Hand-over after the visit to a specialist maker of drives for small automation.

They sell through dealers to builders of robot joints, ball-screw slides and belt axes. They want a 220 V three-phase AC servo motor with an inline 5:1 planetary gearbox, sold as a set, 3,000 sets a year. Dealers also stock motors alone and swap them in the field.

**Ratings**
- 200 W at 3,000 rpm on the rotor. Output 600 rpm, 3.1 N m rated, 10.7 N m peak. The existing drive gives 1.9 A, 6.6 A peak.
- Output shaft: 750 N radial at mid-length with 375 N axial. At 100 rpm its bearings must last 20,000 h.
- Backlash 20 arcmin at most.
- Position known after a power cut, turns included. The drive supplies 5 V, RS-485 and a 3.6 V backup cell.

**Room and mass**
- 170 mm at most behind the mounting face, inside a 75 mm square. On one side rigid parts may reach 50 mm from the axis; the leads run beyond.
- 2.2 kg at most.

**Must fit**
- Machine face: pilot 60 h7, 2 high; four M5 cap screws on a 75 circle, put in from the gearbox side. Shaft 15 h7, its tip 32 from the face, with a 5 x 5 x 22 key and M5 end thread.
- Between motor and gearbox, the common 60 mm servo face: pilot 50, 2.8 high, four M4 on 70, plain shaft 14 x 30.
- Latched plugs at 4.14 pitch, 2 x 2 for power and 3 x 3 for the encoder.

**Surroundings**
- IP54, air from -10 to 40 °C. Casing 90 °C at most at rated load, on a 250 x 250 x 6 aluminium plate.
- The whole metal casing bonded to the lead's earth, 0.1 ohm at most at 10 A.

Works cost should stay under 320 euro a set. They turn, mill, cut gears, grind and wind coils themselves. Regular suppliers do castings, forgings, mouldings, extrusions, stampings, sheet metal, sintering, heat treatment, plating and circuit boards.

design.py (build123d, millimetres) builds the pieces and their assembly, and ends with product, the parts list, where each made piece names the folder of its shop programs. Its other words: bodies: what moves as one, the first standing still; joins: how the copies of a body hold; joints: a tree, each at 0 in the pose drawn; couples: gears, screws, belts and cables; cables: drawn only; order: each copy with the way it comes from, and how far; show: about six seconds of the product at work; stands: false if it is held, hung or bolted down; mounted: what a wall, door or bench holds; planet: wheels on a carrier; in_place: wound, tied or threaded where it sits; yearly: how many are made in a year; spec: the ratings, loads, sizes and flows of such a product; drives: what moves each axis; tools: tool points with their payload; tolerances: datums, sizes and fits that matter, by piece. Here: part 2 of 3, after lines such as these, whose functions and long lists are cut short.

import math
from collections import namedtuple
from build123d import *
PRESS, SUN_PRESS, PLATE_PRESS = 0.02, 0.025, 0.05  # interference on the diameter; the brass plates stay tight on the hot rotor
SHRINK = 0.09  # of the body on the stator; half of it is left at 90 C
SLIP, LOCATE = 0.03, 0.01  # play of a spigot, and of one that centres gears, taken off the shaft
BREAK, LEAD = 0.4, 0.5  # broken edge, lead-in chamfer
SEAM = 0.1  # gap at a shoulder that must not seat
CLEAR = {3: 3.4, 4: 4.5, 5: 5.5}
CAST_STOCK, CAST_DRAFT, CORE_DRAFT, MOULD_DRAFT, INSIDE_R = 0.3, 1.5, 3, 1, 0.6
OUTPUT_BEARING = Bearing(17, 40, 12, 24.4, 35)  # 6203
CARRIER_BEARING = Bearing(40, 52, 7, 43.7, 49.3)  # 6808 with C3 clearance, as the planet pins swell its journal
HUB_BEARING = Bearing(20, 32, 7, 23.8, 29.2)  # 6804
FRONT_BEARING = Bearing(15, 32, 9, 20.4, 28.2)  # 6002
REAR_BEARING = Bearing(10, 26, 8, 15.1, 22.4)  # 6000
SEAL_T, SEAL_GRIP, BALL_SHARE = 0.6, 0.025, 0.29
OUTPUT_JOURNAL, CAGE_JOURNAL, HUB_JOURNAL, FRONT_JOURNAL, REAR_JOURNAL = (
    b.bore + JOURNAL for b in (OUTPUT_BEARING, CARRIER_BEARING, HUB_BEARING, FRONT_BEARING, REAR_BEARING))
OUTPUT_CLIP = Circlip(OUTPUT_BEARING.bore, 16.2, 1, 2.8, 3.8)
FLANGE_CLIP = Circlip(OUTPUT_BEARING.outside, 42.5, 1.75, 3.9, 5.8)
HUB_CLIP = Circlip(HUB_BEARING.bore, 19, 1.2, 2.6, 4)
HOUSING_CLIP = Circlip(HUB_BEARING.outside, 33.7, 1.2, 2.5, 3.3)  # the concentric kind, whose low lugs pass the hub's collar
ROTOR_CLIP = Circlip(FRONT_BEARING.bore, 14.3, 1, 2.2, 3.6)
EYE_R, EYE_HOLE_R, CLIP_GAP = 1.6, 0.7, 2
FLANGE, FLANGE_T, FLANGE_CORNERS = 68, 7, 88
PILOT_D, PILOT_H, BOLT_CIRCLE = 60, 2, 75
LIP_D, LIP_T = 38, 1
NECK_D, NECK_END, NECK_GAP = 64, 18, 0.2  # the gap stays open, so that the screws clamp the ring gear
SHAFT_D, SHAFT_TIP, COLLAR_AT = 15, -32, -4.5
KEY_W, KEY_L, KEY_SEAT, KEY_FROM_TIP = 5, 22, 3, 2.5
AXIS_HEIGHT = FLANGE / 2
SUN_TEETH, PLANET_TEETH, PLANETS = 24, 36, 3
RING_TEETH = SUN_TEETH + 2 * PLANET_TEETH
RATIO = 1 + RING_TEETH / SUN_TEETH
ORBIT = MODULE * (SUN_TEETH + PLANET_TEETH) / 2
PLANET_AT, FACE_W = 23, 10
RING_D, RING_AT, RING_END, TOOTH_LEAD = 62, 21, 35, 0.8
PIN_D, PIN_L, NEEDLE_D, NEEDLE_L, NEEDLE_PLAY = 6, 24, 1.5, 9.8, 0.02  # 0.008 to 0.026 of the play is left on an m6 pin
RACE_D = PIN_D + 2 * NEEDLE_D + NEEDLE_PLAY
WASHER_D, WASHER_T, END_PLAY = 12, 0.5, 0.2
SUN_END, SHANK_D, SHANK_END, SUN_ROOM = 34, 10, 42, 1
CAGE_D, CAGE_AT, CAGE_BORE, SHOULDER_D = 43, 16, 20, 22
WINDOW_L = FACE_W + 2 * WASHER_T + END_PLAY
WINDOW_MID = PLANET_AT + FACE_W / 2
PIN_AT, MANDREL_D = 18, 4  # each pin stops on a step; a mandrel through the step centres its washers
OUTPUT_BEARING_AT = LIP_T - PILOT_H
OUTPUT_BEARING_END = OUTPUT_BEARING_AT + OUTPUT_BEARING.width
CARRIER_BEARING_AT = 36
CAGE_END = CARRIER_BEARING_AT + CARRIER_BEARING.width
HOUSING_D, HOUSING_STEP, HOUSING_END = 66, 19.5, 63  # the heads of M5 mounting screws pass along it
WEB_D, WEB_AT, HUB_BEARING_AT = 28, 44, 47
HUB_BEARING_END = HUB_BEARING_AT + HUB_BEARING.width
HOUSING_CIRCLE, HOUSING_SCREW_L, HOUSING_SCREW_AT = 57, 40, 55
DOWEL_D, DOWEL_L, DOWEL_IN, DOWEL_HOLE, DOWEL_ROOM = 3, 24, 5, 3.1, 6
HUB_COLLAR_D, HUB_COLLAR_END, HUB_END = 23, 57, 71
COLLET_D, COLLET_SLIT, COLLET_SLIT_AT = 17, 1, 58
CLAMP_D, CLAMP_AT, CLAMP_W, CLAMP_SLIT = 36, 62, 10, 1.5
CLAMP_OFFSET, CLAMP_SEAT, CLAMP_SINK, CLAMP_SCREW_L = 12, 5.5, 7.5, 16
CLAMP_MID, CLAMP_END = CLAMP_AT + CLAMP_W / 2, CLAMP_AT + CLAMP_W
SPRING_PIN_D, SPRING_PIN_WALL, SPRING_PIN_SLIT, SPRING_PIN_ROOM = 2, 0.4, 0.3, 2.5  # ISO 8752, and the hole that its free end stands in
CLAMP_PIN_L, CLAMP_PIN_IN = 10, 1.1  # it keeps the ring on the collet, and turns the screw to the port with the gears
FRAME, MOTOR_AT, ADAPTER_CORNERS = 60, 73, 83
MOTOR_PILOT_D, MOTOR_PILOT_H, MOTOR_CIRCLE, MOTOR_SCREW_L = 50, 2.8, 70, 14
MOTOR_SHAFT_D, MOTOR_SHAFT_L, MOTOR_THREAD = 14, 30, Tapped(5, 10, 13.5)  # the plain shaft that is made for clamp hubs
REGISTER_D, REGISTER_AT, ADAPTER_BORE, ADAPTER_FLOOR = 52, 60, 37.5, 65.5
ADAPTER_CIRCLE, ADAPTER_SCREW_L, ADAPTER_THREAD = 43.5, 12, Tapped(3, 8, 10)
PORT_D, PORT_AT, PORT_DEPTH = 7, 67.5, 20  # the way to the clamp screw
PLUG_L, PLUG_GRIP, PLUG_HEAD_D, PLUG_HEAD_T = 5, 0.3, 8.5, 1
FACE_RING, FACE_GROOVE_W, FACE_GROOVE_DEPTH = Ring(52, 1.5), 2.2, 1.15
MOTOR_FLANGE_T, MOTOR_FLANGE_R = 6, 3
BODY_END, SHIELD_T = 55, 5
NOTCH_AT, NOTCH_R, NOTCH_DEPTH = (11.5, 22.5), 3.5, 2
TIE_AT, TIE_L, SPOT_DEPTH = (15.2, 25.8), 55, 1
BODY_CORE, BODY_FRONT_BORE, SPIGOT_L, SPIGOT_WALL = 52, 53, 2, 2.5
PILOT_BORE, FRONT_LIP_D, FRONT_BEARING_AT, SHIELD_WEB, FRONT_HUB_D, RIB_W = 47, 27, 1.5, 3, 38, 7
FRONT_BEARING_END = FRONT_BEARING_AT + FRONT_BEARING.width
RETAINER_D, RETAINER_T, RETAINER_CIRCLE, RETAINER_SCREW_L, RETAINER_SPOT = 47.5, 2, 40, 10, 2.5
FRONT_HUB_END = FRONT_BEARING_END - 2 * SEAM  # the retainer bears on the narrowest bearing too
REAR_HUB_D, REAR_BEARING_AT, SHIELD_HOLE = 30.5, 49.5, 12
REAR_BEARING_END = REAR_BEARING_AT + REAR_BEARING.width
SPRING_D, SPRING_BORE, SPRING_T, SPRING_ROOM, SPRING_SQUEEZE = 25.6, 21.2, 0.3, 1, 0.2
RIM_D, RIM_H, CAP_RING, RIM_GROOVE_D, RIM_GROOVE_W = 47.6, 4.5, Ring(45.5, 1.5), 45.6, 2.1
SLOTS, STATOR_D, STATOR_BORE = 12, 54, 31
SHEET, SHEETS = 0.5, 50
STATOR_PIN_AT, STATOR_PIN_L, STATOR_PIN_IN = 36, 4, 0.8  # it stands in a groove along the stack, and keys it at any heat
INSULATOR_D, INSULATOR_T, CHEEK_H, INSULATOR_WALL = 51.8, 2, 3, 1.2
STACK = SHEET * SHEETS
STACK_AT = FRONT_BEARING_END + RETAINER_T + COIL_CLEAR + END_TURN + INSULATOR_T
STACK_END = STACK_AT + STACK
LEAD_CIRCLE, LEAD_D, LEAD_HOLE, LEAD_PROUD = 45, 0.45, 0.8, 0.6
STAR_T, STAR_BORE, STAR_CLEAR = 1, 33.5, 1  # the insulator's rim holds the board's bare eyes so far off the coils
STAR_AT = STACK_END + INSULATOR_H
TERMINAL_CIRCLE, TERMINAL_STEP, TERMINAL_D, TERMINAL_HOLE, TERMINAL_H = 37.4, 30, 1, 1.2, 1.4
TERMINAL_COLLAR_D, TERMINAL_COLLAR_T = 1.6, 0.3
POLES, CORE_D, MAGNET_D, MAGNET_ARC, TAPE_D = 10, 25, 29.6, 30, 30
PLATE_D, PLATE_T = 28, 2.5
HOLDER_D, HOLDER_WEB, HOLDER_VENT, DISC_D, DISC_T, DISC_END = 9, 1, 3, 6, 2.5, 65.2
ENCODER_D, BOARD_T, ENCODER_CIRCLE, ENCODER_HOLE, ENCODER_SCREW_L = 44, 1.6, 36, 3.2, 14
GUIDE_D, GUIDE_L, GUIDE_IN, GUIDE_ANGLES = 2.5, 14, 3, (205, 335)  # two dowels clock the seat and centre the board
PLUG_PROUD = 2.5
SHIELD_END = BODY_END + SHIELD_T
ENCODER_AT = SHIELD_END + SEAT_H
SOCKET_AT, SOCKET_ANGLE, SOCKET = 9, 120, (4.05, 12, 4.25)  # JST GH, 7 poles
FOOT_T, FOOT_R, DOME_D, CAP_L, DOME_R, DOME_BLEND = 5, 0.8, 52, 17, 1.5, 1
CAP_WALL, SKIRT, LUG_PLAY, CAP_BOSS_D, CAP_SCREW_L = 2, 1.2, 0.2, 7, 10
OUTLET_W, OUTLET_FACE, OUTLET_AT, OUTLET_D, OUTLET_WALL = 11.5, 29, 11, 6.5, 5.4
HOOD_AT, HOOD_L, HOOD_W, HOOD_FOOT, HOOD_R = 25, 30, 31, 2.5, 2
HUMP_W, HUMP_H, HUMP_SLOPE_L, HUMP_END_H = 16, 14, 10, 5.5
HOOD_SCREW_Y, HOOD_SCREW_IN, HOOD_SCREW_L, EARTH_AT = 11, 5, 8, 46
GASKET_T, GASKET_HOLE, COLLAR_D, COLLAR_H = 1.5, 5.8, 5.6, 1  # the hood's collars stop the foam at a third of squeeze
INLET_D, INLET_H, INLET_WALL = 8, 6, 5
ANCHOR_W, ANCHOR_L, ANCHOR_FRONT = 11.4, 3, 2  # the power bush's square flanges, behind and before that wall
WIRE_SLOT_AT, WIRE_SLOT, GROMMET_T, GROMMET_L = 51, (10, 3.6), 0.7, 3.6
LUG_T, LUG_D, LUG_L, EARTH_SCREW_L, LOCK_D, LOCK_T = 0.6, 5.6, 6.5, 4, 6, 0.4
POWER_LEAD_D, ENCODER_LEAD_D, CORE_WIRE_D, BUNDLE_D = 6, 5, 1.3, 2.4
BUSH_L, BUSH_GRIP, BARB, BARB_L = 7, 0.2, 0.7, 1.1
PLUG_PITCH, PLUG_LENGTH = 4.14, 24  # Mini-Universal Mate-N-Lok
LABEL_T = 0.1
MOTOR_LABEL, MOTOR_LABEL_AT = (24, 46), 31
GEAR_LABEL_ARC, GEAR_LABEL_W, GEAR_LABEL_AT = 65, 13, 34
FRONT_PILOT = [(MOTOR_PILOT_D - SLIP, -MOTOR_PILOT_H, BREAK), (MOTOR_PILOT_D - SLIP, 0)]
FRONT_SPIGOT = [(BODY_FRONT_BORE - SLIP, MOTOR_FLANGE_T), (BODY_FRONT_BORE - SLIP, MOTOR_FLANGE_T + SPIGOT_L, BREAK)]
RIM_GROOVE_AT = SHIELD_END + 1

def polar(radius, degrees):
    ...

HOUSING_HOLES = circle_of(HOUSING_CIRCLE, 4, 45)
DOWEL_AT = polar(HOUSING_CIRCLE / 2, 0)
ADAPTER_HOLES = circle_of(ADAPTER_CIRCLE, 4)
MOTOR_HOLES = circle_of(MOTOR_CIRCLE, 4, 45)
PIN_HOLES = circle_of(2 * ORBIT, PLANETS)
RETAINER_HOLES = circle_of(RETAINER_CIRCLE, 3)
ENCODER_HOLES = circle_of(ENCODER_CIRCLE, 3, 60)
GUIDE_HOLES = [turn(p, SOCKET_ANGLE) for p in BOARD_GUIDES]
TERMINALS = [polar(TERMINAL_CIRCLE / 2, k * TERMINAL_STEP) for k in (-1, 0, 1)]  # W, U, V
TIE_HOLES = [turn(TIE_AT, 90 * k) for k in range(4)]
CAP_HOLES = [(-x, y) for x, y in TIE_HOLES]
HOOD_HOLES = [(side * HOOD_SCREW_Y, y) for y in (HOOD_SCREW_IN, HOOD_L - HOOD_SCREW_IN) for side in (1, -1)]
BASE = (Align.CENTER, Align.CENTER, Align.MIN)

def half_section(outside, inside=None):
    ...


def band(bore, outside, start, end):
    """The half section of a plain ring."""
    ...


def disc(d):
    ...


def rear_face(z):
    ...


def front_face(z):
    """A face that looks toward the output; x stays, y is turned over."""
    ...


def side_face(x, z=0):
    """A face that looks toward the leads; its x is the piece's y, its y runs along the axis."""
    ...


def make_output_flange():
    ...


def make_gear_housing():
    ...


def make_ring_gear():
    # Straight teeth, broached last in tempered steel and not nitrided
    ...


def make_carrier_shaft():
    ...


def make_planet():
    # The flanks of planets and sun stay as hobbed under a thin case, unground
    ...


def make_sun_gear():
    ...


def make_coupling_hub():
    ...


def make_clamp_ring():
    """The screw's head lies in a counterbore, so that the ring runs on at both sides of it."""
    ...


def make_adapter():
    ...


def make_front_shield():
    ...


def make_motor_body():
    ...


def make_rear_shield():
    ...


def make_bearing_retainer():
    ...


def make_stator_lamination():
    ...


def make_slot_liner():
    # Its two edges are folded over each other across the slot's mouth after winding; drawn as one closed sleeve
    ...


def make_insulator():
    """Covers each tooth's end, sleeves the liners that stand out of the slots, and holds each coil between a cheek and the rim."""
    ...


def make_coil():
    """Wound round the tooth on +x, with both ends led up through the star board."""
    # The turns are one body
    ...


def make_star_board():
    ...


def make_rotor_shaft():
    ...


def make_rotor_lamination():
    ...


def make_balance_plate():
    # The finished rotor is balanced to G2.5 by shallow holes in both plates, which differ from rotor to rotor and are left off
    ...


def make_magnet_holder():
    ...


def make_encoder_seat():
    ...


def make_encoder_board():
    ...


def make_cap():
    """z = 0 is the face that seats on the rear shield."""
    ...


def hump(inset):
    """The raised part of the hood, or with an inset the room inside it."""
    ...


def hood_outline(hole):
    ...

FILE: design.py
def inlet_arch(grip=0):
    """The hood's inlet about the lead's centre, open toward the motor."""
    with BuildSketch() as arch:
        Circle((INLET_D + grip) / 2)
        Rectangle(INLET_D + grip, INLET_H, align=(Align.CENTER, Align.MAX))
    return arch.sketch


def make_hood():
    """z = 0 is the face on the gasket, with the collars below it; y runs along the motor from the end where the lead enters."""
    with BuildPart() as hood:
        extrude(hood_outline(CLEAR[3]), HOOD_FOOT)
        with BuildSketch(), Locations(*HOOD_HOLES):
            Circle(COLLAR_D / 2)
            Circle(CLEAR[3] / 2, mode=Mode.SUBTRACT)
        extrude(amount=-COLLAR_H)
        add(hump(0))
        add(hump(CAP_WALL), mode=Mode.SUBTRACT)
        with BuildSketch(Plane.XZ), Locations((0, INLET_H)):
            add(inlet_arch())
        extrude(amount=-INLET_WALL - CAP_WALL, mode=Mode.SUBTRACT)
    return hood.part


def make_hood_gasket():
    with BuildPart() as gasket:
        with BuildSketch():
            add(hood_outline(GASKET_HOLE))
            with Locations((0, INLET_WALL)):
                RectangleRounded(HUMP_W - 2 * CAP_WALL, HOOD_L - INLET_WALL - CAP_WALL, HOOD_R / 2, align=(Align.CENTER, Align.MIN), mode=Mode.SUBTRACT)
        extrude(amount=GASKET_T)
    return gasket.part


# Bought parts

def make_ring(bore, outside, width):
    with BuildPart() as ring:
        revolve(band(bore, outside, 0, width), Axis.Z)
    return ring.part


def ball_row(bearing, play=0):
    """The half section of the room that the balls sweep."""
    with BuildSketch(Plane.XZ) as row, Locations(((bearing.bore + bearing.outside) / 4, bearing.width / 2)):
        Circle(BALL_SHARE * (bearing.outside - bearing.bore) / 2 + play)
    return row.sketch


def make_inner_ring(bearing):
    with BuildPart() as ring:
        revolve(band(bearing.bore, bearing.land, 0, bearing.width), Axis.Z)
        revolve(ball_row(bearing, SLIP), Axis.Z, mode=Mode.SUBTRACT)
    return ring.part


def make_outer_ring(bearing):
    # Balls and cage are one body with the ring
    with BuildPart() as ring:
        revolve(band(bearing.land + SEAM, bearing.outside, 0, bearing.width), Axis.Z)
        revolve(ball_row(bearing), Axis.Z)
        for start in (0, bearing.width - SEAL_T):
            revolve(band(bearing.land, bearing.seal, start, start + SEAL_T), Axis.Z, mode=Mode.SUBTRACT)
    return ring.part


def make_seal(bearing):
    """Its rim is squeezed into the outer ring, and its lip is stretched over the inner one."""
    return make_ring(bearing.land * (1 - SEAL_GRIP), bearing.seal * (1 + SEAL_GRIP), SEAL_T)


def make_circlip(clip):
    """As it sits in its groove, with the eyes for the pliers."""
    way = 1 if clip.groove < clip.seat else -1
    edge = clip.groove / 2 + way * clip.wide
    eye = clip.groove / 2 + way * (clip.lug - EYE_R)
    with BuildPart() as ring:
        with BuildSketch():
            Circle(max(clip.groove / 2, edge))
            Circle(min(clip.groove / 2, edge), mode=Mode.SUBTRACT)
            with Locations(*[polar(eye, side * math.degrees((EYE_R + CLIP_GAP / 2 - SEAM) / eye)) for side in (1, -1)]):
                Circle(EYE_R)
                Circle(EYE_HOLE_R, mode=Mode.SUBTRACT)
            Rectangle(clip.seat, CLIP_GAP, align=(Align.MIN, Align.CENTER), mode=Mode.SUBTRACT)
        extrude(amount=clip.thick)
    return ring.part


def make_screw(d, length, head="cap"):
    """ISO 4762 cap or ISO 7380 button head; the head bears on z = 0."""
    across, high, key = {("cap", 3): (5.5, 3, 2.5), ("cap", 4): (7, 4, 3), ("button", 3): (5.7, 1.65, 2)}[head, d]
    crown = [(across, high, d / 10)] if head == "cap" else [(across, 0.25), (5.2, 0.66), (3, high)]
    with BuildPart() as screw:
        revolve(half_section([(d, -length, d * 0.12), (d, 0), (across, 0), *crown]), Axis.Z)
        with BuildSketch(rear_face(high)):
            RegularPolygon(key / 2, 6, major_radius=False)
        extrude(amount=-0.55 * high, mode=Mode.SUBTRACT)
    return screw.part


def make_access_plug():
    """Its head lies on z = 0, and its hollow stem is squeezed into the port."""
    stem = PORT_D + PLUG_GRIP
    with BuildPart() as plug:
        revolve(half_section([(stem, -PLUG_L, LEAD), (stem, 0), (PLUG_HEAD_D, 0), (PLUG_HEAD_D, PLUG_HEAD_T, BREAK)]), Axis.Z)
        extrude(disc(PORT_D / 2), -PLUG_L, mode=Mode.SUBTRACT)
    return plug.part


def make_spring_pin(length):
    """As it sits in its hole."""
    with BuildPart() as pin:
        revolve(half_section([(SPRING_PIN_D, 0, 2 * SEAM), (SPRING_PIN_D, length, 2 * SEAM)]), Axis.Z)
        with BuildSketch():
            Circle(SPRING_PIN_D / 2 - SPRING_PIN_WALL)
            Rectangle(SPRING_PIN_SLIT, SPRING_PIN_D, align=(Align.CENTER, Align.MIN))
        extrude(amount=length, mode=Mode.SUBTRACT)
    return pin.part


def make_pin(d, length):
    with BuildPart() as pin:
        revolve(half_section([(d, 0, d / 10), (d, length, d / 10)]), Axis.Z)
    return pin.part


def make_phase_terminal():
    """Its collar rests on the star board, so that its tail ends flush with the board's underside, z = 0."""
    with BuildPart() as terminal:
        add(make_pin(TERMINAL_D, STAR_T + TERMINAL_H))
        extrude(rear_face(STAR_T) * disc(TERMINAL_COLLAR_D), TERMINAL_COLLAR_T)
    return terminal.part


def make_key():
    with BuildPart() as key:
        with BuildSketch():
            SlotOverall(KEY_L, KEY_W, rotation=90)
        extrude(amount=KEY_W)
        chamfer(key.edges().group_by(Axis.Z)[-1], BREAK / 2)
    return key.part


def make_o_ring(ring):
    with BuildPart() as seal:
        Torus((ring.bore + ring.cord) / 2, ring.cord / 2)
    return seal.part


def make_magnet():
    with BuildPart() as magnet:
        revolve(band(CORE_D, MAGNET_D, 0, STACK).rotate(Axis.Z, -MAGNET_ARC / 2), Axis.Z, MAGNET_ARC)
    return magnet.part


def make_wave_spring():
    # Three waves, 2 high when free; drawn nearly as they sit, a little into the bearing that they press
    swing = (SPRING_ROOM + SPRING_SQUEEZE - SPRING_T) / 2
    with BuildPart() as spring:
        for start in (0, 180):
            loft([Pos(Z=swing * (1 + math.cos(math.radians(3 * a)))) * band(SPRING_BORE, SPRING_D, 0, SPRING_T).rotate(Axis.Z, a) for a in range(start, start + 181, 15)], ruled=True)
    return spring.part


def make_earth_lug():
    with BuildPart() as lug:
        with BuildSketch():
            Circle(LUG_D / 2)
            Rectangle(LUG_D / 2, LUG_L, align=(Align.CENTER, Align.MAX))
            Circle(ENCODER_HOLE / 2, mode=Mode.SUBTRACT)
        extrude(amount=LUG_T)
        with BuildSketch(Plane.XZ.offset(LUG_L)), Locations((0, CORE_WIRE_D)):
            Circle(CORE_WIRE_D - SEAM)
        extrude(amount=-LUG_L / 2.2)
    return lug.part


def make_lock_washer():
    with BuildPart() as washer:
        with BuildSketch():
            Circle(LOCK_D / 2)
            Circle(ENCODER_HOLE / 2, mode=Mode.SUBTRACT)
            with PolarLocations(LOCK_D / 2, 9):
                Rectangle(1.4, 0.6, mode=Mode.SUBTRACT)
        extrude(amount=LOCK_T)
    return washer.part


def make_grommet():
    """Lines the slot that the phase wires pass."""
    # Its lips are left off
    with BuildPart() as grommet:
        with BuildSketch():
            SlotOverall(*[size + 2 * SEAM for size in WIRE_SLOT])
            SlotOverall(*[size - 2 * GROMMET_T for size in WIRE_SLOT], mode=Mode.SUBTRACT)
        extrude(amount=-GROMMET_L)
    return grommet.part


def make_encoder_bush():
    """A strain relief moulded onto its lead; its barb catches behind the wall, whose outside is z = 0."""
    lead, hole, wall = ENCODER_LEAD_D, OUTLET_D, OUTLET_WALL
    barb = [(hole - BUSH_GRIP, -wall - BARB_L), (hole + 2 * BARB, -wall - 0.3), (hole + 2 * BARB, -wall)]
    with BuildPart() as bush:
        revolve(half_section([*barb, (hole + BUSH_GRIP, -wall), (hole + BUSH_GRIP, 0), (hole + 2, 0), (hole + 2, 1.5), (hole, 1.5), (lead + 1, BUSH_L)],
                             [(lead, -wall - BARB_L), (lead, BUSH_L)]), Axis.Z)
    return bush.part


def make_power_bush():
    """A cord anchor moulded onto its lead. The hood's wall, whose outside is z = 0, stands between two square flanges, which take pull, push and twist."""
    with BuildPart() as bush:
        extrude(inlet_arch(BUSH_GRIP), -INLET_WALL)
        for z, length in ((0, ANCHOR_FRONT), (-INLET_WALL, -ANCHOR_L)):
            with BuildSketch(rear_face(z)), Locations((0, -INLET_H)):
                RectangleRounded(ANCHOR_W, ANCHOR_W, INSIDE_R, align=(Align.CENTER, Align.MIN))
            extrude(amount=length)
        revolve(half_section([(INLET_D, ANCHOR_FRONT), (POWER_LEAD_D + 1, BUSH_L)]), Axis.Z)
        Hole(POWER_LEAD_D / 2)
    return bush.part


def plug_width(rows):
    return rows * PLUG_PITCH + 1.5


def make_plug(rows):
    """A latched plug of rows x rows poles, lying along z from its wire end."""
    # Its crimped contacts are one body with the housing
    width, nose = plug_width(rows), 0.4 * PLUG_LENGTH
    with BuildPart() as plug:
        Box(width, width, PLUG_LENGTH - nose, align=BASE)
        with BuildSketch(rear_face(PLUG_LENGTH - nose)), GridLocations(PLUG_PITCH, PLUG_PITCH, rows, rows):
            RectangleRounded(PLUG_PITCH - 0.6, PLUG_PITCH - 0.6, 0.6)
            Circle(PLUG_PITCH / 4, mode=Mode.SUBTRACT)
        extrude(amount=nose)
        with BuildSketch(Plane.YZ), Locations((width / 2, nose)):
            Polygon((0, 0), (2.6, -3), (2.6, 11), (0.8, 9.5), (1.6, 9), (1.6, 3), (0, 3), align=None)
        extrude(amount=1.7, both=True)
    return plug.part


def make_socket():
    with BuildPart() as socket:
        Box(*SOCKET, align=BASE)
        with BuildSketch(side_face(SOCKET[0] / 2, SOCKET[2] / 2)):
            Rectangle(SOCKET[1] - 2, SOCKET[2] - 1.4)
        extrude(amount=1 - SOCKET[0], mode=Mode.SUBTRACT)
    return socket.part


def make_board_plug():
    with BuildPart() as plug:
        with BuildSketch(side_face(1 - SOCKET[0] / 2)), Locations((0, SOCKET[2] / 2)):
            Rectangle(SOCKET[1] - 2 + PRESS, SOCKET[2] - 1.4 + PRESS)
        extrude(amount=SOCKET[0] - 1 + PLUG_PROUD)
    return plug.part


def make_motor_label():
    with BuildPart() as label:
        with BuildSketch():
            RectangleRounded(*MOTOR_LABEL, 1)
        extrude(amount=LABEL_T)
    return label.part


def make_gear_label():
    with BuildPart() as label:
        revolve(band(HOUSING_D, HOUSING_D + 2 * LABEL_T, 0, GEAR_LABEL_W).rotate(Axis.Z, 90 - GEAR_LABEL_ARC / 2), Axis.Z, GEAR_LABEL_ARC)
    return label.part


# Places
GEARBOX = Location(Plane((0, 0, AXIS_HEIGHT), x_dir=(0, 1, 0), z_dir=(1, 0, 0)))
MOTOR = GEARBOX * Pos(Z=MOTOR_AT)
HOOD = MOTOR * side_face(FRAME / 2 + COLLAR_H, HOOD_AT).location
EARTH = MOTOR * side_face(FRAME / 2, EARTH_AT).location
INLET = HOOD * Pos(0, SEAM, INLET_H) * Rot(X=90)
OUTLET = MOTOR * side_face(OUTLET_FACE - SEAM, SHIELD_END + OUTLET_AT).location
ENCODER = MOTOR * Pos(Z=ENCODER_AT) * Rot(Z=SOCKET_ANGLE)
SOCKET_PLACE = ENCODER * Pos(SOCKET_AT, 0, BOARD_T)
POWER_PLUG = Location(Plane((150, 78, plug_width(2) / 2), x_dir=(0, 1, 0), z_dir=(1, 0, 0)))
ENCODER_PLUG = Location(Plane((92, 59, plug_width(3) / 2), x_dir=(0, -1, 0), z_dir=(-1, 0, 0)))

if __name__ == "__main__":
    planet, lamination, rotor_sheet, insulator, plate = make_planet(), make_stator_lamination(), make_rotor_lamination(), make_insulator(), make_balance_plate()
    pin, coil, liner, magnet = make_pin(PIN_D, PIN_L), make_coil(), make_slot_liner(), make_magnet()
    needles, washer = make_ring(PIN_D + NEEDLE_PLAY, RACE_D, NEEDLE_L), make_ring(PIN_D + SEAM, WASHER_D, WASHER_T)
    terminal, guide = make_phase_terminal(), make_pin(GUIDE_D, GUIDE_L)
    housing_screw, adapter_screw, tie_screw, motor_screw = make_screw(3, HOUSING_SCREW_L), make_screw(3, ADAPTER_SCREW_L), make_screw(3, TIE_L), make_screw(4, MOTOR_SCREW_L)
    retainer_screw, encoder_screw, cap_screw, hood_screw = (make_screw(3, length, "button") for length in (RETAINER_SCREW_L, ENCODER_SCREW_L, CAP_SCREW_L, HOOD_SCREW_L))
    assembly = Compound(children=[
        GEARBOX * make_gear_housing(),  # Gear housing-1
        GEARBOX * make_output_flange(),  # Output flange-1
        GEARBOX * make_ring_gear(),  # Ring gear-1
        GEARBOX * Pos(*DOWEL_AT, RING_AT - DOWEL_IN) * make_pin(DOWEL_D, DOWEL_L),  # Dowel-1
        *[GEARBOX * Pos(*p, HOUSING_SCREW_AT) * housing_screw for p in HOUSING_HOLES],  # Housing screw, thread lock
        GEARBOX * make_carrier_shaft(),  # Carrier shaft-1
        GEARBOX * side_face(SHAFT_D / 2 - KEY_SEAT, SHAFT_TIP + KEY_FROM_TIP + KEY_L / 2).location * make_key(),  # Key-1
        *[GEARBOX * Pos(*p, PLANET_AT) * Rot(Z=180 / PLANET_TEETH) * planet for p in PIN_HOLES],  # Planet gear
        *[GEARBOX * Pos(*p, PIN_AT) * pin for p in PIN_HOLES],  # Planet pin
        *[GEARBOX * Pos(*p, WINDOW_MID - NEEDLE_L / 2) * needles for p in PIN_HOLES],  # Needle set
        *[GEARBOX * Pos(*p, WINDOW_MID - WASHER_T / 2 + side * (WINDOW_L - WASHER_T) / 2) * washer for p in PIN_HOLES for side in (-1, 1)],  # Thrust washer
        GEARBOX * Pos(Z=OUTPUT_BEARING_AT) * make_outer_ring(OUTPUT_BEARING),  # Output bearing outer ring-1
        GEARBOX * Pos(Z=OUTPUT_BEARING_AT) * make_inner_ring(OUTPUT_BEARING),  # Output bearing inner ring-1
        GEARBOX * Pos(Z=OUTPUT_BEARING_AT) * make_seal(OUTPUT_BEARING),  # Output bearing seal-1
        GEARBOX * Pos(Z=OUTPUT_BEARING_AT - OUTPUT_CLIP.thick) * make_circlip(OUTPUT_CLIP),  # Output circlip-1
        GEARBOX * Pos(Z=OUTPUT_BEARING_END) * make_circlip(FLANGE_CLIP),  # Flange circlip-1
        GEARBOX * Pos(Z=CARRIER_BEARING_AT) * make_outer_ring(CARRIER_BEARING),  # Carrier bearing outer ring-1
        GEARBOX * Pos(Z=CARRIER_BEARING_AT) * make_inner_ring(CARRIER_BEARING),  # Carrier bearing inner ring-1
        GEARBOX * make_sun_gear(),  # Sun gear-1
        GEARBOX * make_coupling_hub(),  # Coupling hub-1
        GEARBOX * Pos(Z=HUB_BEARING_AT) * make_outer_ring(HUB_BEARING),  # Hub bearing outer ring-1
        GEARBOX * Pos(Z=HUB_BEARING_AT) * make_inner_ring(HUB_BEARING),  # Hub bearing inner ring-1
        GEARBOX * Pos(Z=HUB_BEARING_AT - HUB_CLIP.thick) * make_circlip(HUB_CLIP),  # Hub circlip-1
        GEARBOX * Pos(Z=HUB_BEARING_END) * make_circlip(HOUSING_CLIP),  # Housing circlip-1
        GEARBOX * make_clamp_ring(),  # Clamp ring-1
        GEARBOX * side_face(CLAMP_SEAT, CLAMP_MID).location * Pos(X=-CLAMP_OFFSET) * make_screw(4, CLAMP_SCREW_L),  # Clamp screw, thread lock-1
        GEARBOX * side_face(COLLET_D / 2 - CLAMP_PIN_IN, CLAMP_MID).location * make_spring_pin(CLAMP_PIN_L),  # Clamp spring pin-1
        GEARBOX * make_adapter(),  # Adapter-1
        *[GEARBOX * Pos(*p, ADAPTER_FLOOR) * adapter_screw for p in ADAPTER_HOLES],  # Adapter screw, thread lock
        GEARBOX * side_face(FRAME / 2, PORT_AT).location * Pos(X=-CLAMP_OFFSET) * make_access_plug(),  # Access plug-1
        MOTOR * Pos(Z=-FACE_GROOVE_DEPTH / 2) * make_o_ring(FACE_RING),  # Face O-ring-1
        GEARBOX * Pos(Z=GEAR_LABEL_AT) * make_gear_label(),  # Gearbox label-1
        MOTOR * make_front_shield(),  # Front shield-1
        *[MOTOR * Pos(*p, MOTOR_FLANGE_T) * motor_screw for p in MOTOR_HOLES],  # Motor screw, thread lock
        MOTOR * make_motor_body(),  # Motor body-1
        MOTOR * side_face(STATOR_D / 2 - STATOR_PIN_IN, STATOR_PIN_AT).location * make_spring_pin(STATOR_PIN_L),  # Stator spring pin-1
        MOTOR * make_rear_shield(),  # Rear shield-1
        *[MOTOR * Pos(*p, SHIELD_END - NOTCH_DEPTH - SPOT_DEPTH) * tie_screw for p in TIE_HOLES],  # Tie screw, thread lock
        MOTOR * Pos(Z=FRONT_BEARING_END) * make_bearing_retainer(),  # Bearing retainer-1
        *[MOTOR * Pos(*p, RETAINER_SPOT) * Rot(X=180) * retainer_screw for p in RETAINER_HOLES],  # Retainer screw, thread lock
        MOTOR * Pos(Z=FRONT_BEARING_AT) * make_outer_ring(FRONT_BEARING),  # Front bearing outer ring-1
        MOTOR * Pos(Z=FRONT_BEARING_AT) * make_inner_ring(FRONT_BEARING),  # Front bearing inner ring-1
        MOTOR * Pos(Z=FRONT_BEARING_AT - ROTOR_CLIP.thick) * make_circlip(ROTOR_CLIP),  # Rotor circlip-1
        MOTOR * Pos(Z=REAR_BEARING_AT) * make_outer_ring(REAR_BEARING),  # Rear bearing outer ring-1
        MOTOR * Pos(Z=REAR_BEARING_AT) * make_inner_ring(REAR_BEARING),  # Rear bearing inner ring-1
        MOTOR * Pos(Z=REAR_BEARING_END - SPRING_SQUEEZE) * make_wave_spring(),  # Wave spring-1
        *[MOTOR * Pos(Z=STACK_AT + k * SHEET) * lamination for k in range(SHEETS)],  # Stator lamination
        *[MOTOR * Pos(Z=STACK_AT - INSULATOR_T) * Rot(Z=360 * k / SLOTS) * liner for k in range(SLOTS)],  # Slot liner
        MOTOR * front_face(STACK_AT).location * insulator,  # Insulator-1
        MOTOR * Pos(Z=STACK_END) * insulator,  # Insulator-2
        *[MOTOR * Pos(Z=STACK_AT) * Rot(Z=360 * k / SLOTS) * coil for k in range(SLOTS)],  # Stator coil
        MOTOR * Pos(Z=STAR_AT) * make_star_board(),  # Star board-1
        *[MOTOR * Pos(*p, STAR_AT) * terminal for p in TERMINALS],  # Phase terminal
        MOTOR * make_rotor_shaft(),  # Rotor shaft-1
        *[MOTOR * Pos(Z=STACK_AT + k * SHEET) * rotor_sheet for k in range(SHEETS)],  # Rotor lamination
        *[MOTOR * Pos(Z=z) * plate for z in (STACK_AT - PLATE_T, STACK_END)],  # Balance plate
        *[MOTOR * Pos(Z=STACK_AT) * Rot(Z=360 * k / POLES) * magnet for k in range(POLES)],  # Rotor magnet
        MOTOR * Pos(Z=STACK_AT) * make_ring(MAGNET_D, TAPE_D, STACK),  # Rotor tape-1
        MOTOR * make_magnet_holder(),  # Magnet holder-1
        MOTOR * Pos(Z=DISC_END - DISC_T) * make_pin(DISC_D, DISC_T),  # Encoder magnet-1
        *[MOTOR * Pos(*p, SHIELD_END - GUIDE_IN) * guide for p in GUIDE_HOLES],  # Encoder dowel
        MOTOR * make_encoder_seat(),  # Encoder seat-1
        ENCODER * make_encoder_board(),  # Encoder board-1
        *[MOTOR * Pos(*p, ENCODER_AT + BOARD_T) * encoder_screw for p in ENCODER_HOLES],  # Encoder screw, thread lock
        SOCKET_PLACE * make_socket(),  # Board socket-1
        SOCKET_PLACE * make_board_plug(),  # Board plug-1
        MOTOR * Pos(Z=RIM_GROOVE_AT + RIM_GROOVE_W / 2) * make_o_ring(CAP_RING),  # Cap O-ring-1
        MOTOR * Pos(Z=SHIELD_END) * make_cap(),  # Cap-1
        *[MOTOR * Pos(*p, SHIELD_END + FOOT_T) * cap_screw for p in CAP_HOLES],  # Cap screw, thread lock
        OUTLET * make_encoder_bush(),  # Encoder lead bush-1
        ENCODER_PLUG * make_plug(3),  # Encoder plug-1
        EARTH * make_earth_lug(),  # Earth lug-1
        EARTH * Pos(Z=LUG_T) * make_lock_washer(),  # Earth lock washer-1
        EARTH * Pos(Z=LUG_T + LOCK_T) * make_screw(3, EARTH_SCREW_L, "button"),  # Earth screw-1
        MOTOR * side_face(FRAME / 2, WIRE_SLOT_AT).location * make_grommet(),  # Wire grommet-1
        HOOD * Pos(Z=-COLLAR_H) * make_hood_gasket(),  # Hood gasket-1
        HOOD * make_hood(),  # Hood-1
        *[HOOD * Pos(*p, HOOD_FOOT) * hood_screw for p in HOOD_HOLES],  # Hood screw, thread lock
        INLET * make_power_bush(),  # Power lead bush-1
        POWER_PLUG * make_plug(2),  # Power plug-1
        MOTOR * Pos(0, FRAME / 2, MOTOR_LABEL_AT) * Rot(X=-90) * make_motor_label(),  # Motor label-1
    ])


def copies(name, count):
    return [f"{name}-{k + 1}" for k in range(count)]


def at(place, *point):
    return list((place * Pos(*point)).position)


def way(place, *direction):
    return list((place * Pos(*direction)).position - place.position)


def put(what, side, travel):
    return {"put": [what] if isinstance(what, str) else what, "from": side, "travel": travel}


def made(folder, material, finish, **more):
    return {"folder": folder, "material": material, "finish": finish, **more}


def bought(name, material, finish, **more):
    return {"bought": name, "material": material, "finish": finish, **more}


def seat(d, z, size=None, position=None):
    """A round seat on the axis: its ISO 286 band on the size as drawn, and the zone about the datums that its axis lies in."""
    words = {"size": size, "position": position, "ra": 0.8}
    return {"at": [-d / 2, 0, z], **{word: value for word, value in words.items() if value}}


def level(d, z, place=None):
    """A face across the axis, at so much plus or minus from datum A."""
    return {"at": [-d / 2, 0, z], "place": place}


def holes(places, z, d, position, **more):
    return [{"at": [*p, z], "d": d, "position": position, **more} for p in places]


def fits(face, register, *features):
    """The face that a piece seats on and the seat that centres it are its datums A and B."""
    return {"general": "ISO 2768-mK", "datums": [face["at"], register["at"]], "features": [register, *features]}


def wire(d, finish, *points):
    return {"d": d, "finish": finish, "through": [["frame", *p] for p in points]}


def on_motor(point, direction):
    return at(MOTOR, *point), way(MOTOR, *direction)


FRONT, REAR, FAR, NEAR, ABOVE = [-1, 0, 0], [1, 0, 0], [0, 1, 0], [0, -1, 0], [0, 0, 1]
ON_AXIS = {"at": at(GEARBOX, 0, 0, 0), "axis": REAR}
RATED, PEAK, RPM, EFFICIENCY = 0.64, 2.23, 3000, 0.96  # N m and rpm at the rotor
STATOR_SHEETS, ROTOR_SHEETS = copies("Stator lamination", SHEETS), copies("Rotor lamination", SHEETS)
COILS, LINERS, MAGNETS = copies("Stator coil", SLOTS), copies("Slot liner", SLOTS), copies("Rotor magnet", POLES)
BLACK = "#2b2b2d plastic"
CORES_X, CORES_AT = FRAME / 2 + COLLAR_H + INLET_H, HOOD_AT + INLET_WALL + ANCHOR_L + 1
CORES_OVER_BOARD = STAR_AT + STAR_T + CORE_WIRE_D / 2 + SEAM
CORE_FAN = 15  # the outer cores cross the circle of coil ends at this angle, midway between two of them
SOCKET_MID = ENCODER_AT + BOARD_T + SOCKET[2] / 2
# The encoder's wires lie in a loop over the board, long enough to reach the plug with the cap lifted off: (angle, radius, rise).
SERVICE_LOOP = [(-70, 18, 1.5), (-120, 19, 1.5), (-170, 20.5, 1.5), (-214, 21.4, 0.8)]

def phase_core(k, finish):
    """From the end of the jacket, over the earth screw, through the slot in the body and between the coil ends, to its terminal."""
    x, y = TERMINALS[k + 1]
    inward = Vector(-1, k).normalized()
    return wire(CORE_WIRE_D, finish, on_motor((CORES_X + 1, 1.5 * k, CORES_AT), (0, 0, 1)), on_motor((FRAME / 2 + 5.5, 2.5 * k, WIRE_SLOT_AT - 4.5), (0, 0, 1)),
                on_motor((FRAME / 2 + 1, 2.7 * k, CORES_OVER_BOARD), (-1, 0, 0)), on_motor((STATOR_D / 2, 3.2 * k, CORES_OVER_BOARD), (-1, 0.35 * k, 0)),
                on_motor((*polar(LEAD_CIRCLE / 2, CORE_FAN * k), CORES_OVER_BOARD), (-1, 0.35 * k, 0)),
                on_motor((x - inward.X * TERMINAL_D / 2, y - inward.Y * TERMINAL_D / 2, CORES_OVER_BOARD), tuple(inward)))


product = {
    "name": "AC servo motor with planetary gearbox, robot axis drive",
    "yearly": 3000,
    "pieces": {
        "Gear housing": made("gear_housing", "aluminium 6061-T6", "aluminium"),
        "Output flange": made("output_flange", "aluminium 6061-T6", "aluminium"),
        "Adapter": made("adapter", "aluminium 6061-T6", "aluminium"),
        "Ring gear": made("ring_gear", "alloy steel 42CrMo4", "steel"),
        "Carrier shaft": made("carrier_shaft", "alloy steel 42CrMo4", "steel"),
        "Planet gear": made("planet_gear", "case-hardening steel 16MnCr5", "steel"),
        "Sun gear": made("sun_gear", "case-hardening steel 16MnCr5", "steel"),
        "Coupling hub": made("coupling_hub", "alloy steel 42CrMo4", "steel"),
        "Clamp ring": made("clamp_ring", "alloy steel 42CrMo4", "blackened steel"),
        "Front shield": made("front_shield", "aluminium A380", "aluminium"),
        "Motor body": made("motor_body", "aluminium 6063-T6", "aluminium"),
        "Rear shield": made("rear_shield", "aluminium A380", "aluminium"),
        "Bearing retainer": made("bearing_retainer", "structural steel S355", "zinc steel"),
        "Stator lamination": made("stator_lamination", "electrical steel M400-50A", "steel"),
        "Rotor lamination": made("rotor_lamination", "electrical steel M400-50A", "steel"),
        "Insulator": made("insulator", "PBT-GF30 V0", "#e8e0c8 plastic"),
        "Star board": made("star_board", "FR4", "green"),
        "Rotor shaft": made("rotor_shaft", "steel C45", "steel"),
        "Balance plate": made("balance_plate", "brass C360", "brass"),
        "Magnet holder": made("magnet_holder", "brass C360", "brass"),
        "Encoder seat": made("encoder_seat", "phenolic laminate", "#7a4a22 plastic"),
        "Encoder board": made("encoder_board", "FR4", "green"),
        "Cap": made("cap", "PBT-GF30 V0", BLACK),
        "Hood": made("hood", "PBT-GF30 V0", BLACK),
        "Hood gasket": made("hood_gasket", "foam", "black rubber"),  # closed-cell EPDM
        # Each ball bearing is bought whole; it is listed by its rings, which belong to two bodies
        "Output bearing outer ring": {"bought": "BEARING 6203"},
        "Output bearing inner ring": {"bought": "BEARING 6203"},
        "Output bearing seal": bought("2RS contact seal of the 6203, fitted by its maker", "rubber NBR", "black rubber"),
        "Carrier bearing outer ring": bought("ball bearing 6808 C3, 40 x 52 x 7", "bearing steel 100Cr6", "steel", grams=20),
        "Carrier bearing inner ring": bought("ball bearing 6808 C3, 40 x 52 x 7", "bearing steel 100Cr6", "steel", grams=12),
        "Hub bearing outer ring": {"bought": "BEARING 6804"},
        "Hub bearing inner ring": {"bought": "BEARING 6804"},
        "Front bearing outer ring": {"bought": "BEARING 6002"},
        "Front bearing inner ring": {"bought": "BEARING 6002"},
        "Rear bearing outer ring": {"bought": "BEARING 6000"},
        "Rear bearing inner ring": {"bought": "BEARING 6000"},
        "Needle set": bought("caged needle bearing K 6 x 9 x 10 TN, DIN 5405", "bearing steel 100Cr6", "steel", grams=1.1),  # one sleeve that turns with its planet
        "Planet pin": bought("dowel pin ISO 8734 6 x 24, hardened 60 HRC and ground", "bearing steel 100Cr6", "steel"),
        "Thrust washer": bought("hardened shim washer DIN 988 6 x 12 x 0.5", "spring steel", "steel"),
        "Dowel": {"bought": f"ISO2338 {DOWEL_D}x{DOWEL_L}"},
        "Encoder dowel": {"bought": f"ISO2338 {GUIDE_D}x{GUIDE_L}"},
        "Clamp spring pin": bought(f"slotted spring pin ISO 8752 {SPRING_PIN_D} x {CLAMP_PIN_L}", "spring steel", "blackened steel"),
        "Stator spring pin": bought(f"slotted spring pin ISO 8752 {SPRING_PIN_D} x {STATOR_PIN_L}", "spring steel", "blackened steel"),
        "Key": bought("parallel key DIN 6885 A 5 x 5 x 22", "steel C45", "steel"),
        "Output circlip": bought("circlip DIN 471 17 x 1", "spring steel", "blackened steel", flexible=True),
        "Flange circlip": bought("circlip DIN 472 40 x 1.75", "spring steel", "blackened steel", flexible=True),
        "Hub circlip": bought("circlip DIN 471 20 x 1.2", "spring steel", "blackened steel", flexible=True),
        "Housing circlip": bought("concentric circlip JV 32 x 1.2, for a DIN 472 groove", "spring steel", "blackened steel", flexible=True),
        "Rotor circlip": bought("circlip DIN 471 15 x 1", "spring steel", "blackened steel", flexible=True),
        "Wave spring": bought("wave washer 25.6 x 21.2 x 0.3 for a 26 mm bearing, free height 2, 32 N at 1", "spring steel", "blackened steel", flexible=True),
        "Housing screw, thread lock": {"bought": f"ISO4762 M3x{HOUSING_SCREW_L}"},
        "Adapter screw, thread lock": {"bought": f"ISO4762 M3x{ADAPTER_SCREW_L}"},
        "Motor screw, thread lock": {"bought": f"ISO4762 M4x{MOTOR_SCREW_L}", "finish": "zinc steel"},
        "Clamp screw, thread lock": {"bought": f"ISO4762 M4x{CLAMP_SCREW_L}"},  # class 12.9, 4.2 N m
        "Tie screw, thread lock": {"bought": f"ISO4762 M3x{TIE_L}"},
        "Retainer screw, thread lock": {"bought": f"ISO7380 M3x{RETAINER_SCREW_L}"},  # 0.5 N m, as the retainer bridges a gap
        "Encoder screw, thread lock": {"bought": f"ISO7380 M3x{ENCODER_SCREW_L}"},
        "Cap screw, thread lock": {"bought": f"ISO7380 M3x{CAP_SCREW_L}", "finish": "blackened steel"},
        "Hood screw, thread lock": {"bought": f"ISO7380 M3x{HOOD_SCREW_L}", "finish": "blackened steel"},
        "Earth screw": {"bought": f"ISO7380 M3x{EARTH_SCREW_L}"},
        "Access plug": bought(f"push-in rubber blanking plug for a {PORT_D} mm hole", "rubber NBR", "black rubber"),
        "Face O-ring": {"bought": f"ORING {FACE_RING.bore}x{FACE_RING.cord}"},
        "Cap O-ring": {"bought": f"ORING {CAP_RING.bore}x{CAP_RING.cord}"},
        "Stator coil": bought("enamelled copper wire 0.45, class F, 60 turns: motor winding 220 V 1.9 A", "copper", "copper", grams=6.6),
        "Slot liner": bought("aramid slot liner paper 0.25, class F", "card", "#efe6c4 plastic", grams=0.2, flexible=True),
        "Rotor magnet": bought("NdFeB N42SH arc magnet, R14.8 x R12.5 x 30 deg x 25", "steel", "nickel", grams=3.1),
        "Rotor tape": bought("glass-fibre banding tape with epoxy, 0.2", "fabric", "#d9c98a plastic", grams=0.8),
        "Encoder magnet": bought("bonded NdFeB disc magnet 6 x 2.5, 0.55 T, magnetised across, for the encoder", "steel", "dark grey paint", grams=0.4),
        "Phase terminal": bought("solder terminal pin 1 mm with collar, 10 A", "brass C260", "tin"),
        "Earth lug": bought("ring terminal M3, 0.75 mm2", "copper", "tin"),
        "Earth lock washer": bought("toothed lock washer DIN 6797 A 3.2, captive on its screw", "spring steel", "zinc steel"),
        "Wire grommet": bought("oval rubber grommet for a 10 x 3.6 slot", "rubber NBR", "black rubber"),
        "Board socket": bought("JST GH socket SM07B-GHS-TB, 7 poles, keyed, 1 A", "PA6", "#efe8d8 plastic", grams=0.3),
        "Board plug": bought("JST GH plug GHR-07V-S, 7 poles, latched, 1 A", "PBT-GF30", "#efe8d8 plastic", grams=0.2),
        "Power lead bush": bought("square-flanged strain-relief grommet, sold moulded onto the 6 mm power lead", "rubber NBR", "black rubber"),
        "Encoder lead bush": bought("strain-relief grommet, sold moulded onto the 5 mm encoder lead", "rubber NBR", "black rubber"),
        "Power plug": bought("Mini-Universal Mate-N-Lok plug 2 x 2, keyed, 600 V 9 A", "PA6", "#efe8d8 plastic", grams=3),
        "Encoder plug": bought("Mini-Universal Mate-N-Lok plug 3 x 3, keyed", "PA6", "#efe8d8 plastic", grams=5),
        "Motor label": bought("self-adhesive polyester rating label 24 x 46", "PET", "#f2f2f2 plastic"),
        "Gearbox label": bought("self-adhesive polyester rating label 13 x 38", "PET", "#f2f2f2 plastic"),
    },
    "bodies": {
        "frame": ["Gear housing-1"],
        "carrier": ["Carrier shaft-1", "Key-1", *copies("Planet pin", PLANETS), *copies("Thrust washer", 2 * PLANETS),
                    "Output bearing inner ring-1", "Carrier bearing inner ring-1", "Output circlip-1"],
        "rotor": ["Rotor shaft-1", *ROTOR_SHEETS, *MAGNETS, "Rotor tape-1", *copies("Balance plate", 2), "Front bearing inner ring-1", "Rear bearing inner ring-1",
                  "Rotor circlip-1", "Magnet holder-1", "Encoder magnet-1", "Coupling hub-1", "Sun gear-1", "Hub bearing inner ring-1", "Hub circlip-1",
                  "Clamp ring-1", "Clamp screw, thread lock-1", "Clamp spring pin-1"],
        **{f"planet {k}": [f"Planet gear-{k}", f"Needle set-{k}"] for k in range(1, PLANETS + 1)},
    },
    # The screwed faces of flange, ring gear, housing, adapter, shields and body meet as bare metal; a bead of anaerobic sealant round each spigot is no piece
    "joins": [
        ["Dowel-1", "Output flange-1", "press"],
        ["Output bearing seal-1", "Output bearing outer ring-1", "press"],
        ["Output bearing inner ring-1", "Carrier shaft-1", "press"],
        ["Carrier bearing inner ring-1", "Carrier shaft-1", "press"],
        ["Key-1", "Carrier shaft-1", "press"],
        *[[pin, "Carrier shaft-1", "press"] for pin in copies("Planet pin", PLANETS)],
        ["Output circlip-1", "Carrier shaft-1", "snap"],
        ["Flange circlip-1", "Output flange-1", "snap"],
        ["Hub circlip-1", "Coupling hub-1", "snap"],
        ["Housing circlip-1", "Gear housing-1", "snap"],
        ["Rotor circlip-1", "Rotor shaft-1", "snap"],
        ["Sun gear-1", "Coupling hub-1", "press"],
        ["Hub bearing inner ring-1", "Coupling hub-1", "press"],
        ["Clamp ring-1", "Coupling hub-1", "clamp"],
        ["Clamp spring pin-1", "Clamp ring-1", "press"],
        ["Access plug-1", "Adapter-1", "press"],
        ["Stator spring pin-1", "Motor body-1", "press"],
        *[[dowel, "Rear shield-1", "press"] for dowel in copies("Encoder dowel", 2)],
        ["Coupling hub-1", "Rotor shaft-1", "clamp"],
        ["Front bearing inner ring-1", "Rotor shaft-1", "press"],
        ["Rear bearing inner ring-1", "Rotor shaft-1", "press"],
        *[[plate, "Rotor shaft-1", "press"] for plate in copies("Balance plate", 2)],
        *[[a, b, "glue"] for stack in (STATOR_SHEETS, ROTOR_SHEETS) for a, b in zip(stack, stack[1:])],  # bonding varnish
        *[[sheet, "Rotor shaft-1", "glue"] for sheet in ROTOR_SHEETS],  # retaining compound, which also fills the tab's play
        *[[sheet, "Motor body-1", "press"] for sheet in STATOR_SHEETS],  # the body is shrunk on
        *[[magnet, "Rotor tape-1", "glue"] for magnet in MAGNETS],  # each is also bonded to the whole stack, which is no one piece
        ["Insulator-1", STATOR_SHEETS[0], "glue"],
        ["Insulator-2", STATOR_SHEETS[-1], "glue"],
        *[[liner, coil, "glue"] for liner, coil in zip(LINERS, COILS)],
        *[[coil, "Insulator-2", "glue"] for coil in COILS],
        ["Star board-1", "Insulator-2", "glue"],
        *[[part, "Star board-1", "solder"] for part in (*COILS, *copies("Phase terminal", 3))],
        ["Magnet holder-1", "Rotor shaft-1", "glue"],
        ["Encoder magnet-1", "Magnet holder-1", "glue"],
        ["Board socket-1", "Encoder board-1", "solder"],
        ["Board plug-1", "Board socket-1", "press"],  # held by its contacts and a latch that isn't drawn
        ["Encoder lead bush-1", "Cap-1", "snap"],
        ["Power lead bush-1", "Hood-1", "press"],
        ["Wire grommet-1", "Motor body-1", "press"],
        ["Motor label-1", "Motor body-1", "glue"],
        ["Gearbox label-1", "Gear housing-1", "glue"],
    ],
    "joints": [
        {"name": "output", "type": "hinge", "on": "frame", "moves": "carrier", **ON_AXIS},
        {"name": "rotor", "type": "hinge", "on": "frame", "moves": "rotor", "at": at(MOTOR, 0, 0, STACK_AT), "axis": REAR},
        *[{"name": f"planet {k + 1}", "type": "hinge", "on": "carrier", "moves": f"planet {k + 1}", "at": at(GEARBOX, *p, WINDOW_MID), "axis": REAR} for k, p in enumerate(PIN_HOLES)],
    ],
    "couples": [
        *[{"follows": f"planet {k}", "drive": "output", "ratio": -RING_TEETH / PLANET_TEETH, "between": [f"Planet gear-{k}", "Ring gear-1"], "planet": True} for k in range(1, PLANETS + 1)],
        {"follows": "rotor", "drive": "output", "ratio": RATIO, "between": ["Sun gear-1", "Planet gear-1"], "planet": True},
    ],
    "drives": [{"joint": "output", "by": [COILS[0], MAGNETS[0]], "rated": round(RATED * RATIO * EFFICIENCY, 1), "peak": round(PEAK * RATIO * EFFICIENCY, 1),
                "speed": RPM * 6 / RATIO, "brake": False}],
    "tools": [{"on": "Carrier shaft-1", "at": at(GEARBOX, 0, 0, (SHAFT_TIP + COLLAR_AT) / 2), "payload_kg": 76}],  # no tool: a pulley's 750 N across the shaft, rated at 100 rpm
    # Supply, all from the servo drive in its cabinet, which holds the fuses, limits current and heating, and cuts the torque at a stop:
    #   220 V three-phase, 1.9 A rated, 6.6 A peak: power plug (1 U, 2 W, 3 V), power lead 4 x 0.5 mm2, phase terminals, star board, coils
    #   protective earth: power plug 4, power lead, earth lug on the motor body; on through the body's bare end faces to both shields,
    #   and through bare faces, screw seats and threads to adapter, housing and flange; each unit is tried at 10 A for 0.1 ohm at most
    #   5 V, 60 mA: encoder plug (2 plus, 3 minus, 1 shield), encoder lead, board plug, encoder board; the angle returns by RS-485 on 4 and 5
    #   3.6 V backup cell in the drive's cable, 20 uA while two latches count the turns, up to 6500 rpm: encoder plug 6 and 7, by the same lead
    # There is no brake and no fan. The rated torque holds with the flange on a 250 x 250 x 6 aluminium plate, or a frame that cools as well:
    # 44 W of loss then leave the casing under 90 C. The encoder reports its temperature and its cell's voltage to the drive.
    # Both leads are 300 long, and drawn shorter; the encoder's wires are one bundle
    "cables": [
        wire(POWER_LEAD_D, "black rubber", on_motor((CORES_X, 0, CORES_AT), (0, 0, -1)), on_motor((CORES_X, 0, HOOD_AT - BUSH_L - 2), (0, 0, -1)),
             ([68, 40, 22], [-1, 0.2, -0.6]), ([48, 58, 8], [0, 1, -0.3]), ([70, 77, POWER_LEAD_D / 2], REAR), (at(POWER_PLUG, 0, 0, 0), REAR)),
        phase_core(-1, "red plastic"),
        phase_core(0, "blue plastic"),
        phase_core(1, "black plastic"),
        # The green and yellow earth core has 25 of slack under the hood, so that its screw is driven with the hood laid aside; drawn straight
        wire(CORE_WIRE_D, "green plastic", on_motor((CORES_X - 2, 0, CORES_AT - 1), (0, 0, 1)), (at(EARTH, 0, -LUG_L, CORE_WIRE_D), way(MOTOR, -0.7, 0, 1))),
        wire(ENCODER_LEAD_D, "black rubber", (at(OUTLET, 0, 0, -2 * CAP_WALL), FAR), (at(OUTLET, 0, 0, BUSH_L + 2), FAR),
             ([134, 57, 21], [-1, 0.3, -0.8]), (at(ENCODER_PLUG, 0, 0, 0), FRONT)),
        wire(BUNDLE_D, "grey plastic", (at(OUTLET, 0, 0, 0), NEAR), (at(OUTLET, 0, 0, -OUTLET_WALL - BARB_L), NEAR),
             on_motor((15.5, -7.5, SOCKET_MID + 1), (-0.15, -1, 0)),
             *[on_motor((*polar(radius, angle), SOCKET_MID + rise), (*polar(1, angle - 90), 0)) for angle, radius, rise in SERVICE_LOOP],
             (at(SOCKET_PLACE, SOCKET[0] / 2 + PLUG_PROUD, 0, SOCKET[2] / 2), way(ENCODER, -1, 0, 0))),
    ],
    "order": [
        {"group": "stator", "steps": [
            {"put": STATOR_SHEETS[:1]},
            *[put(sheet, REAR, 10) for sheet in STATOR_SHEETS[1:]],
            put("Insulator-1", FRONT, 10),
            put("Insulator-2", REAR, 10),
            put(LINERS, REAR, 40),
            {"put": COILS, "in_place": "wound"},
            put("Star board-1", REAR, 10),
            put(copies("Phase terminal", 3), REAR, 10)]},
        {"group": "rotor", "steps": [
            {"put": ["Rotor shaft-1"]},
            put("Balance plate-1", REAR, 50),
            *[put(sheet, REAR, 50) for sheet in ROTOR_SHEETS],
            put(MAGNETS, REAR, 50),
            put("Balance plate-2", REAR, 25),
            {"put": ["Rotor tape-1"], "in_place": "wound"},
            put(["Rear bearing inner ring-1", "Rear bearing outer ring-1"], REAR, 20)]},
        {"group": "front end", "steps": [
            {"put": ["Front shield-1"]},
            put(["Front bearing inner ring-1", "Front bearing outer ring-1"], REAR, 15),
            put("Bearing retainer-1", REAR, 10),
            put(copies("Retainer screw, thread lock", 3), FRONT, 20),
            put("@rotor", REAR, 50),
            put("Rotor circlip-1", FRONT, 35)]},
        {"group": "rear end", "steps": [
            {"put": ["Rear shield-1"]},
            put(copies("Encoder dowel", 2), REAR, 10),
            put("Wave spring-1", FRONT, 15),
            put("Cap O-ring-1", REAR, 10)]},
        {"group": "cap", "steps": [{"put": ["Cap-1"]}, put("Encoder lead bush-1", FAR, 15)]},
        {"group": "hood", "steps": [{"put": ["Hood-1"]}, put("Power lead bush-1", NEAR, 15)]},
        {"group": "encoder", "steps": [{"put": ["Encoder board-1"]}, put("Board socket-1", REAR, 10)]},
        {"group": "motor", "steps": [
            {"put": ["Motor body-1"]},
            put("Stator spring pin-1", FAR, 10),
            put("@stator", REAR, 50),
            put("Wire grommet-1", FAR, 10),  # once the body has cooled; the phase wires are soldered from the open rear end
            put("Earth lug-1", FAR, 10),
            put("Earth lock washer-1", FAR, 10),  # it comes captive on its screw
            put("Earth screw-1", FAR, 10),
            put("Hood gasket-1", FAR, 10),
            put("@hood", FAR, 10),
            put(copies("Hood screw, thread lock", 4), FAR, 20),
            put("@front end", FRONT, 65),
            put("@rear end", REAR, 20),
            put(copies("Tie screw, thread lock", 4), REAR, 65),
            put("Magnet holder-1", REAR, 15),
            put("Encoder magnet-1", REAR, 10),
            put("Encoder seat-1", REAR, 15),
            put("@encoder", REAR, 10),
            put(copies("Encoder screw, thread lock", 3), REAR, 20),
            put("Board plug-1", way(ENCODER, 1, 0, 0), 20),  # its contacts are pushed in once the wires have passed the cap
            put("@cap", REAR, 25),
            put(copies("Cap screw, thread lock", 4), REAR, 20),
            put("Motor label-1", ABOVE, 10)]},
        *[{"group": f"planet {k}", "steps": [
            {"put": [f"Planet gear-{k}"]},
            put(f"Needle set-{k}", REAR, 15),
            put(f"Thrust washer-{2 * k - 1}", FRONT, 5),
            put(f"Thrust washer-{2 * k}", REAR, 5)]} for k in range(1, PLANETS + 1)],
        {"group": "carrier", "steps": [
            {"put": ["Carrier shaft-1"]},
            *[put(f"@planet {k + 1}", way(GEARBOX, x / ORBIT, y / ORBIT, 0), 25) for k, (x, y) in enumerate(PIN_HOLES)],
            put(copies("Planet pin", PLANETS), REAR, 30)]},  # each pin follows the mandrel that has centred its greased washers
        {"group": "input", "steps": [
            {"put": ["Coupling hub-1"]},
            put("Sun gear-1", FRONT, 15),
            put(["Hub bearing inner ring-1", "Hub bearing outer ring-1"], FRONT, 35),
            put("Hub circlip-1", FRONT, 30)]},
        {"group": "clamp", "steps": [{"put": ["Clamp ring-1"]}, put("Clamp screw, thread lock-1", FAR, 25)]},
        {"put": ["Output flange-1"]},
        put(["Output bearing inner ring-1", "Output bearing outer ring-1"], REAR, 25),
        put("Output bearing seal-1", FRONT, 5),  # it comes in its bearing
        put("Flange circlip-1", REAR, 15),
        put("Dowel-1", REAR, 10),
        put("@carrier", REAR, 75),
        put("Output circlip-1", FRONT, 35),
        put("Ring gear-1", REAR, 30),  # slid on while the planets turn freely
        put(["Carrier bearing inner ring-1", "Carrier bearing outer ring-1"], REAR, 10),  # with the shaft's tip on the anvil
        put("Gear housing-1", REAR, 35),
        put(copies("Housing screw, thread lock", 4), REAR, 55),
        put("@input", REAR, 45),
        put("Housing circlip-1", REAR, 25),
        put("@clamp", REAR, 15),
        put("Clamp spring pin-1", FAR, 15),
        put("Adapter-1", REAR, 15),
        put(copies("Adapter screw, thread lock", 4), REAR, 25),
        put("Face O-ring-1", REAR, 5),
        put("@motor", REAR, 40),
        put(copies("Motor screw, thread lock", 4), REAR, 80),
        put("Access plug-1", FAR, 10),  # after the clamp screw, loose until now, is turned to the port and tightened
        put("Key-1", FAR, 10),
        put("Gearbox label-1", ABOVE, 10),
        put(["Power plug-1", "Encoder plug-1"], ABOVE, 20),  # they come crimped to their leads
    ],
    "show": [
        {"move": {"output": 90}, "seconds": 1},
        {"move": {"output": 180}, "seconds": 1},
        {"move": {"output": -90}, "seconds": 1.5},
        {"move": {"output": 720}, "seconds": 2.5, "steady": True},
    ],
    # Each mesh has 0.055 of radial room, and these bands leave about 0.03 of error. Teeth run true to their gear's seat within 0.015,
    # and the planets of a set match within 0.005.
    "tolerances": {
        "Output flange": fits(level(CARRIER_BEARING.outside, RING_AT), seat(RING_D - LOCATE, NECK_END + 1, "js6"),
                              seat(OUTPUT_BEARING.outside, FLANGE_T, "H6", 0.015), seat(PILOT_D, -PILOT_H / 2, "h7", 0.04),
                              level((NECK_D + RING_D) / 2, NECK_END - NECK_GAP, 0.03), level(LIP_D + 1, OUTPUT_BEARING_AT, 0.05),
                              *holes([DOWEL_AT], RING_AT - 2, DOWEL_D - PRESS, 0.05, size="H7")),
        "Gear housing": fits(level(HOUSING_CIRCLE, RING_END), seat(RING_D, WINDOW_MID, "H6"),
                             seat(CARRIER_BEARING.outside, CAGE_END - 1, "H6", 0.025), seat(HUB_BEARING.outside, HUB_BEARING_END - 1, "H6", 0.025),
                             seat(REGISTER_D, HOUSING_END - 1, "H7", 0.03), level(NECK_D - LEAD, NECK_END, 0.03), level(WEB_D + 2, HUB_BEARING_AT, 0.05)),
        "Ring gear": fits(level(HOUSING_CIRCLE, RING_AT), seat(RING_D - LOCATE, WINDOW_MID, "js6"), level(HOUSING_CIRCLE, RING_END, 0.03)),
        "Carrier shaft": fits(level(SHOULDER_D - 2, OUTPUT_BEARING_END), seat(OUTPUT_JOURNAL, FLANGE_T, "h5"),
                              seat(CAGE_JOURNAL, CAGE_END - 2, "js5", 0.01), seat(SHAFT_D, COLLAR_AT - 1, "h7", 0.02),
                              *holes(PIN_HOLES, CAGE_END - 2, PIN_D - PRESS, 0.02, size="H7")),
        "Planet gear": fits(level(WASHER_D, 0), seat(RACE_D, FACE_W / 2, "H5"), level(WASHER_D, FACE_W, 0.02)),
        "Sun gear": fits(level(SHANK_D + LEAD, SUN_END), seat(SHANK_D + SUN_PRESS, SHANK_END - 2, "js5")),
        "Coupling hub": fits(level(HUB_COLLAR_D - 1, HUB_BEARING_END), seat(HUB_JOURNAL, HUB_BEARING_END - 2, "h5"),
                             seat(SHANK_D, SHANK_END - 2, "H6", 0.01), seat(MOTOR_SHAFT_D, HUB_BEARING_END, "H7", 0.015), seat(COLLET_D, CLAMP_MID, "h7")),
        "Clamp ring": fits(level(CLAMP_D - 8, CLAMP_AT), seat(COLLET_D, CLAMP_MID, "H7")),
        "Adapter": fits(level(REGISTER_D - 2, REGISTER_AT), seat(REGISTER_D - SLIP, REGISTER_AT + 2, "js6"), seat(MOTOR_PILOT_D, MOTOR_AT - 2, "H7", 0.03)),
        "Front shield": fits(level(FRAME - 3, MOTOR_FLANGE_T), seat(FRONT_SPIGOT[0][0], MOTOR_FLANGE_T + 1, "js7"),
                             seat(FRONT_BEARING.outside, MOTOR_FLANGE_T, "H7", 0.02), seat(FRONT_PILOT[0][0], -1, "js7", 0.03),
                             level(FRONT_LIP_D + 2, FRONT_BEARING_AT, 0.05), level(FRONT_BEARING.outside + 3, FRONT_HUB_END, 0.05)),
        "Motor body": fits(level(FRAME - 3, MOTOR_FLANGE_T), seat(STATOR_D - SHRINK, STACK_END, "H7"),
                           seat(BODY_FRONT_BORE, MOTOR_FLANGE_T + 1, "H7", 0.02), level(FRAME - 3, BODY_END, 0.05)),
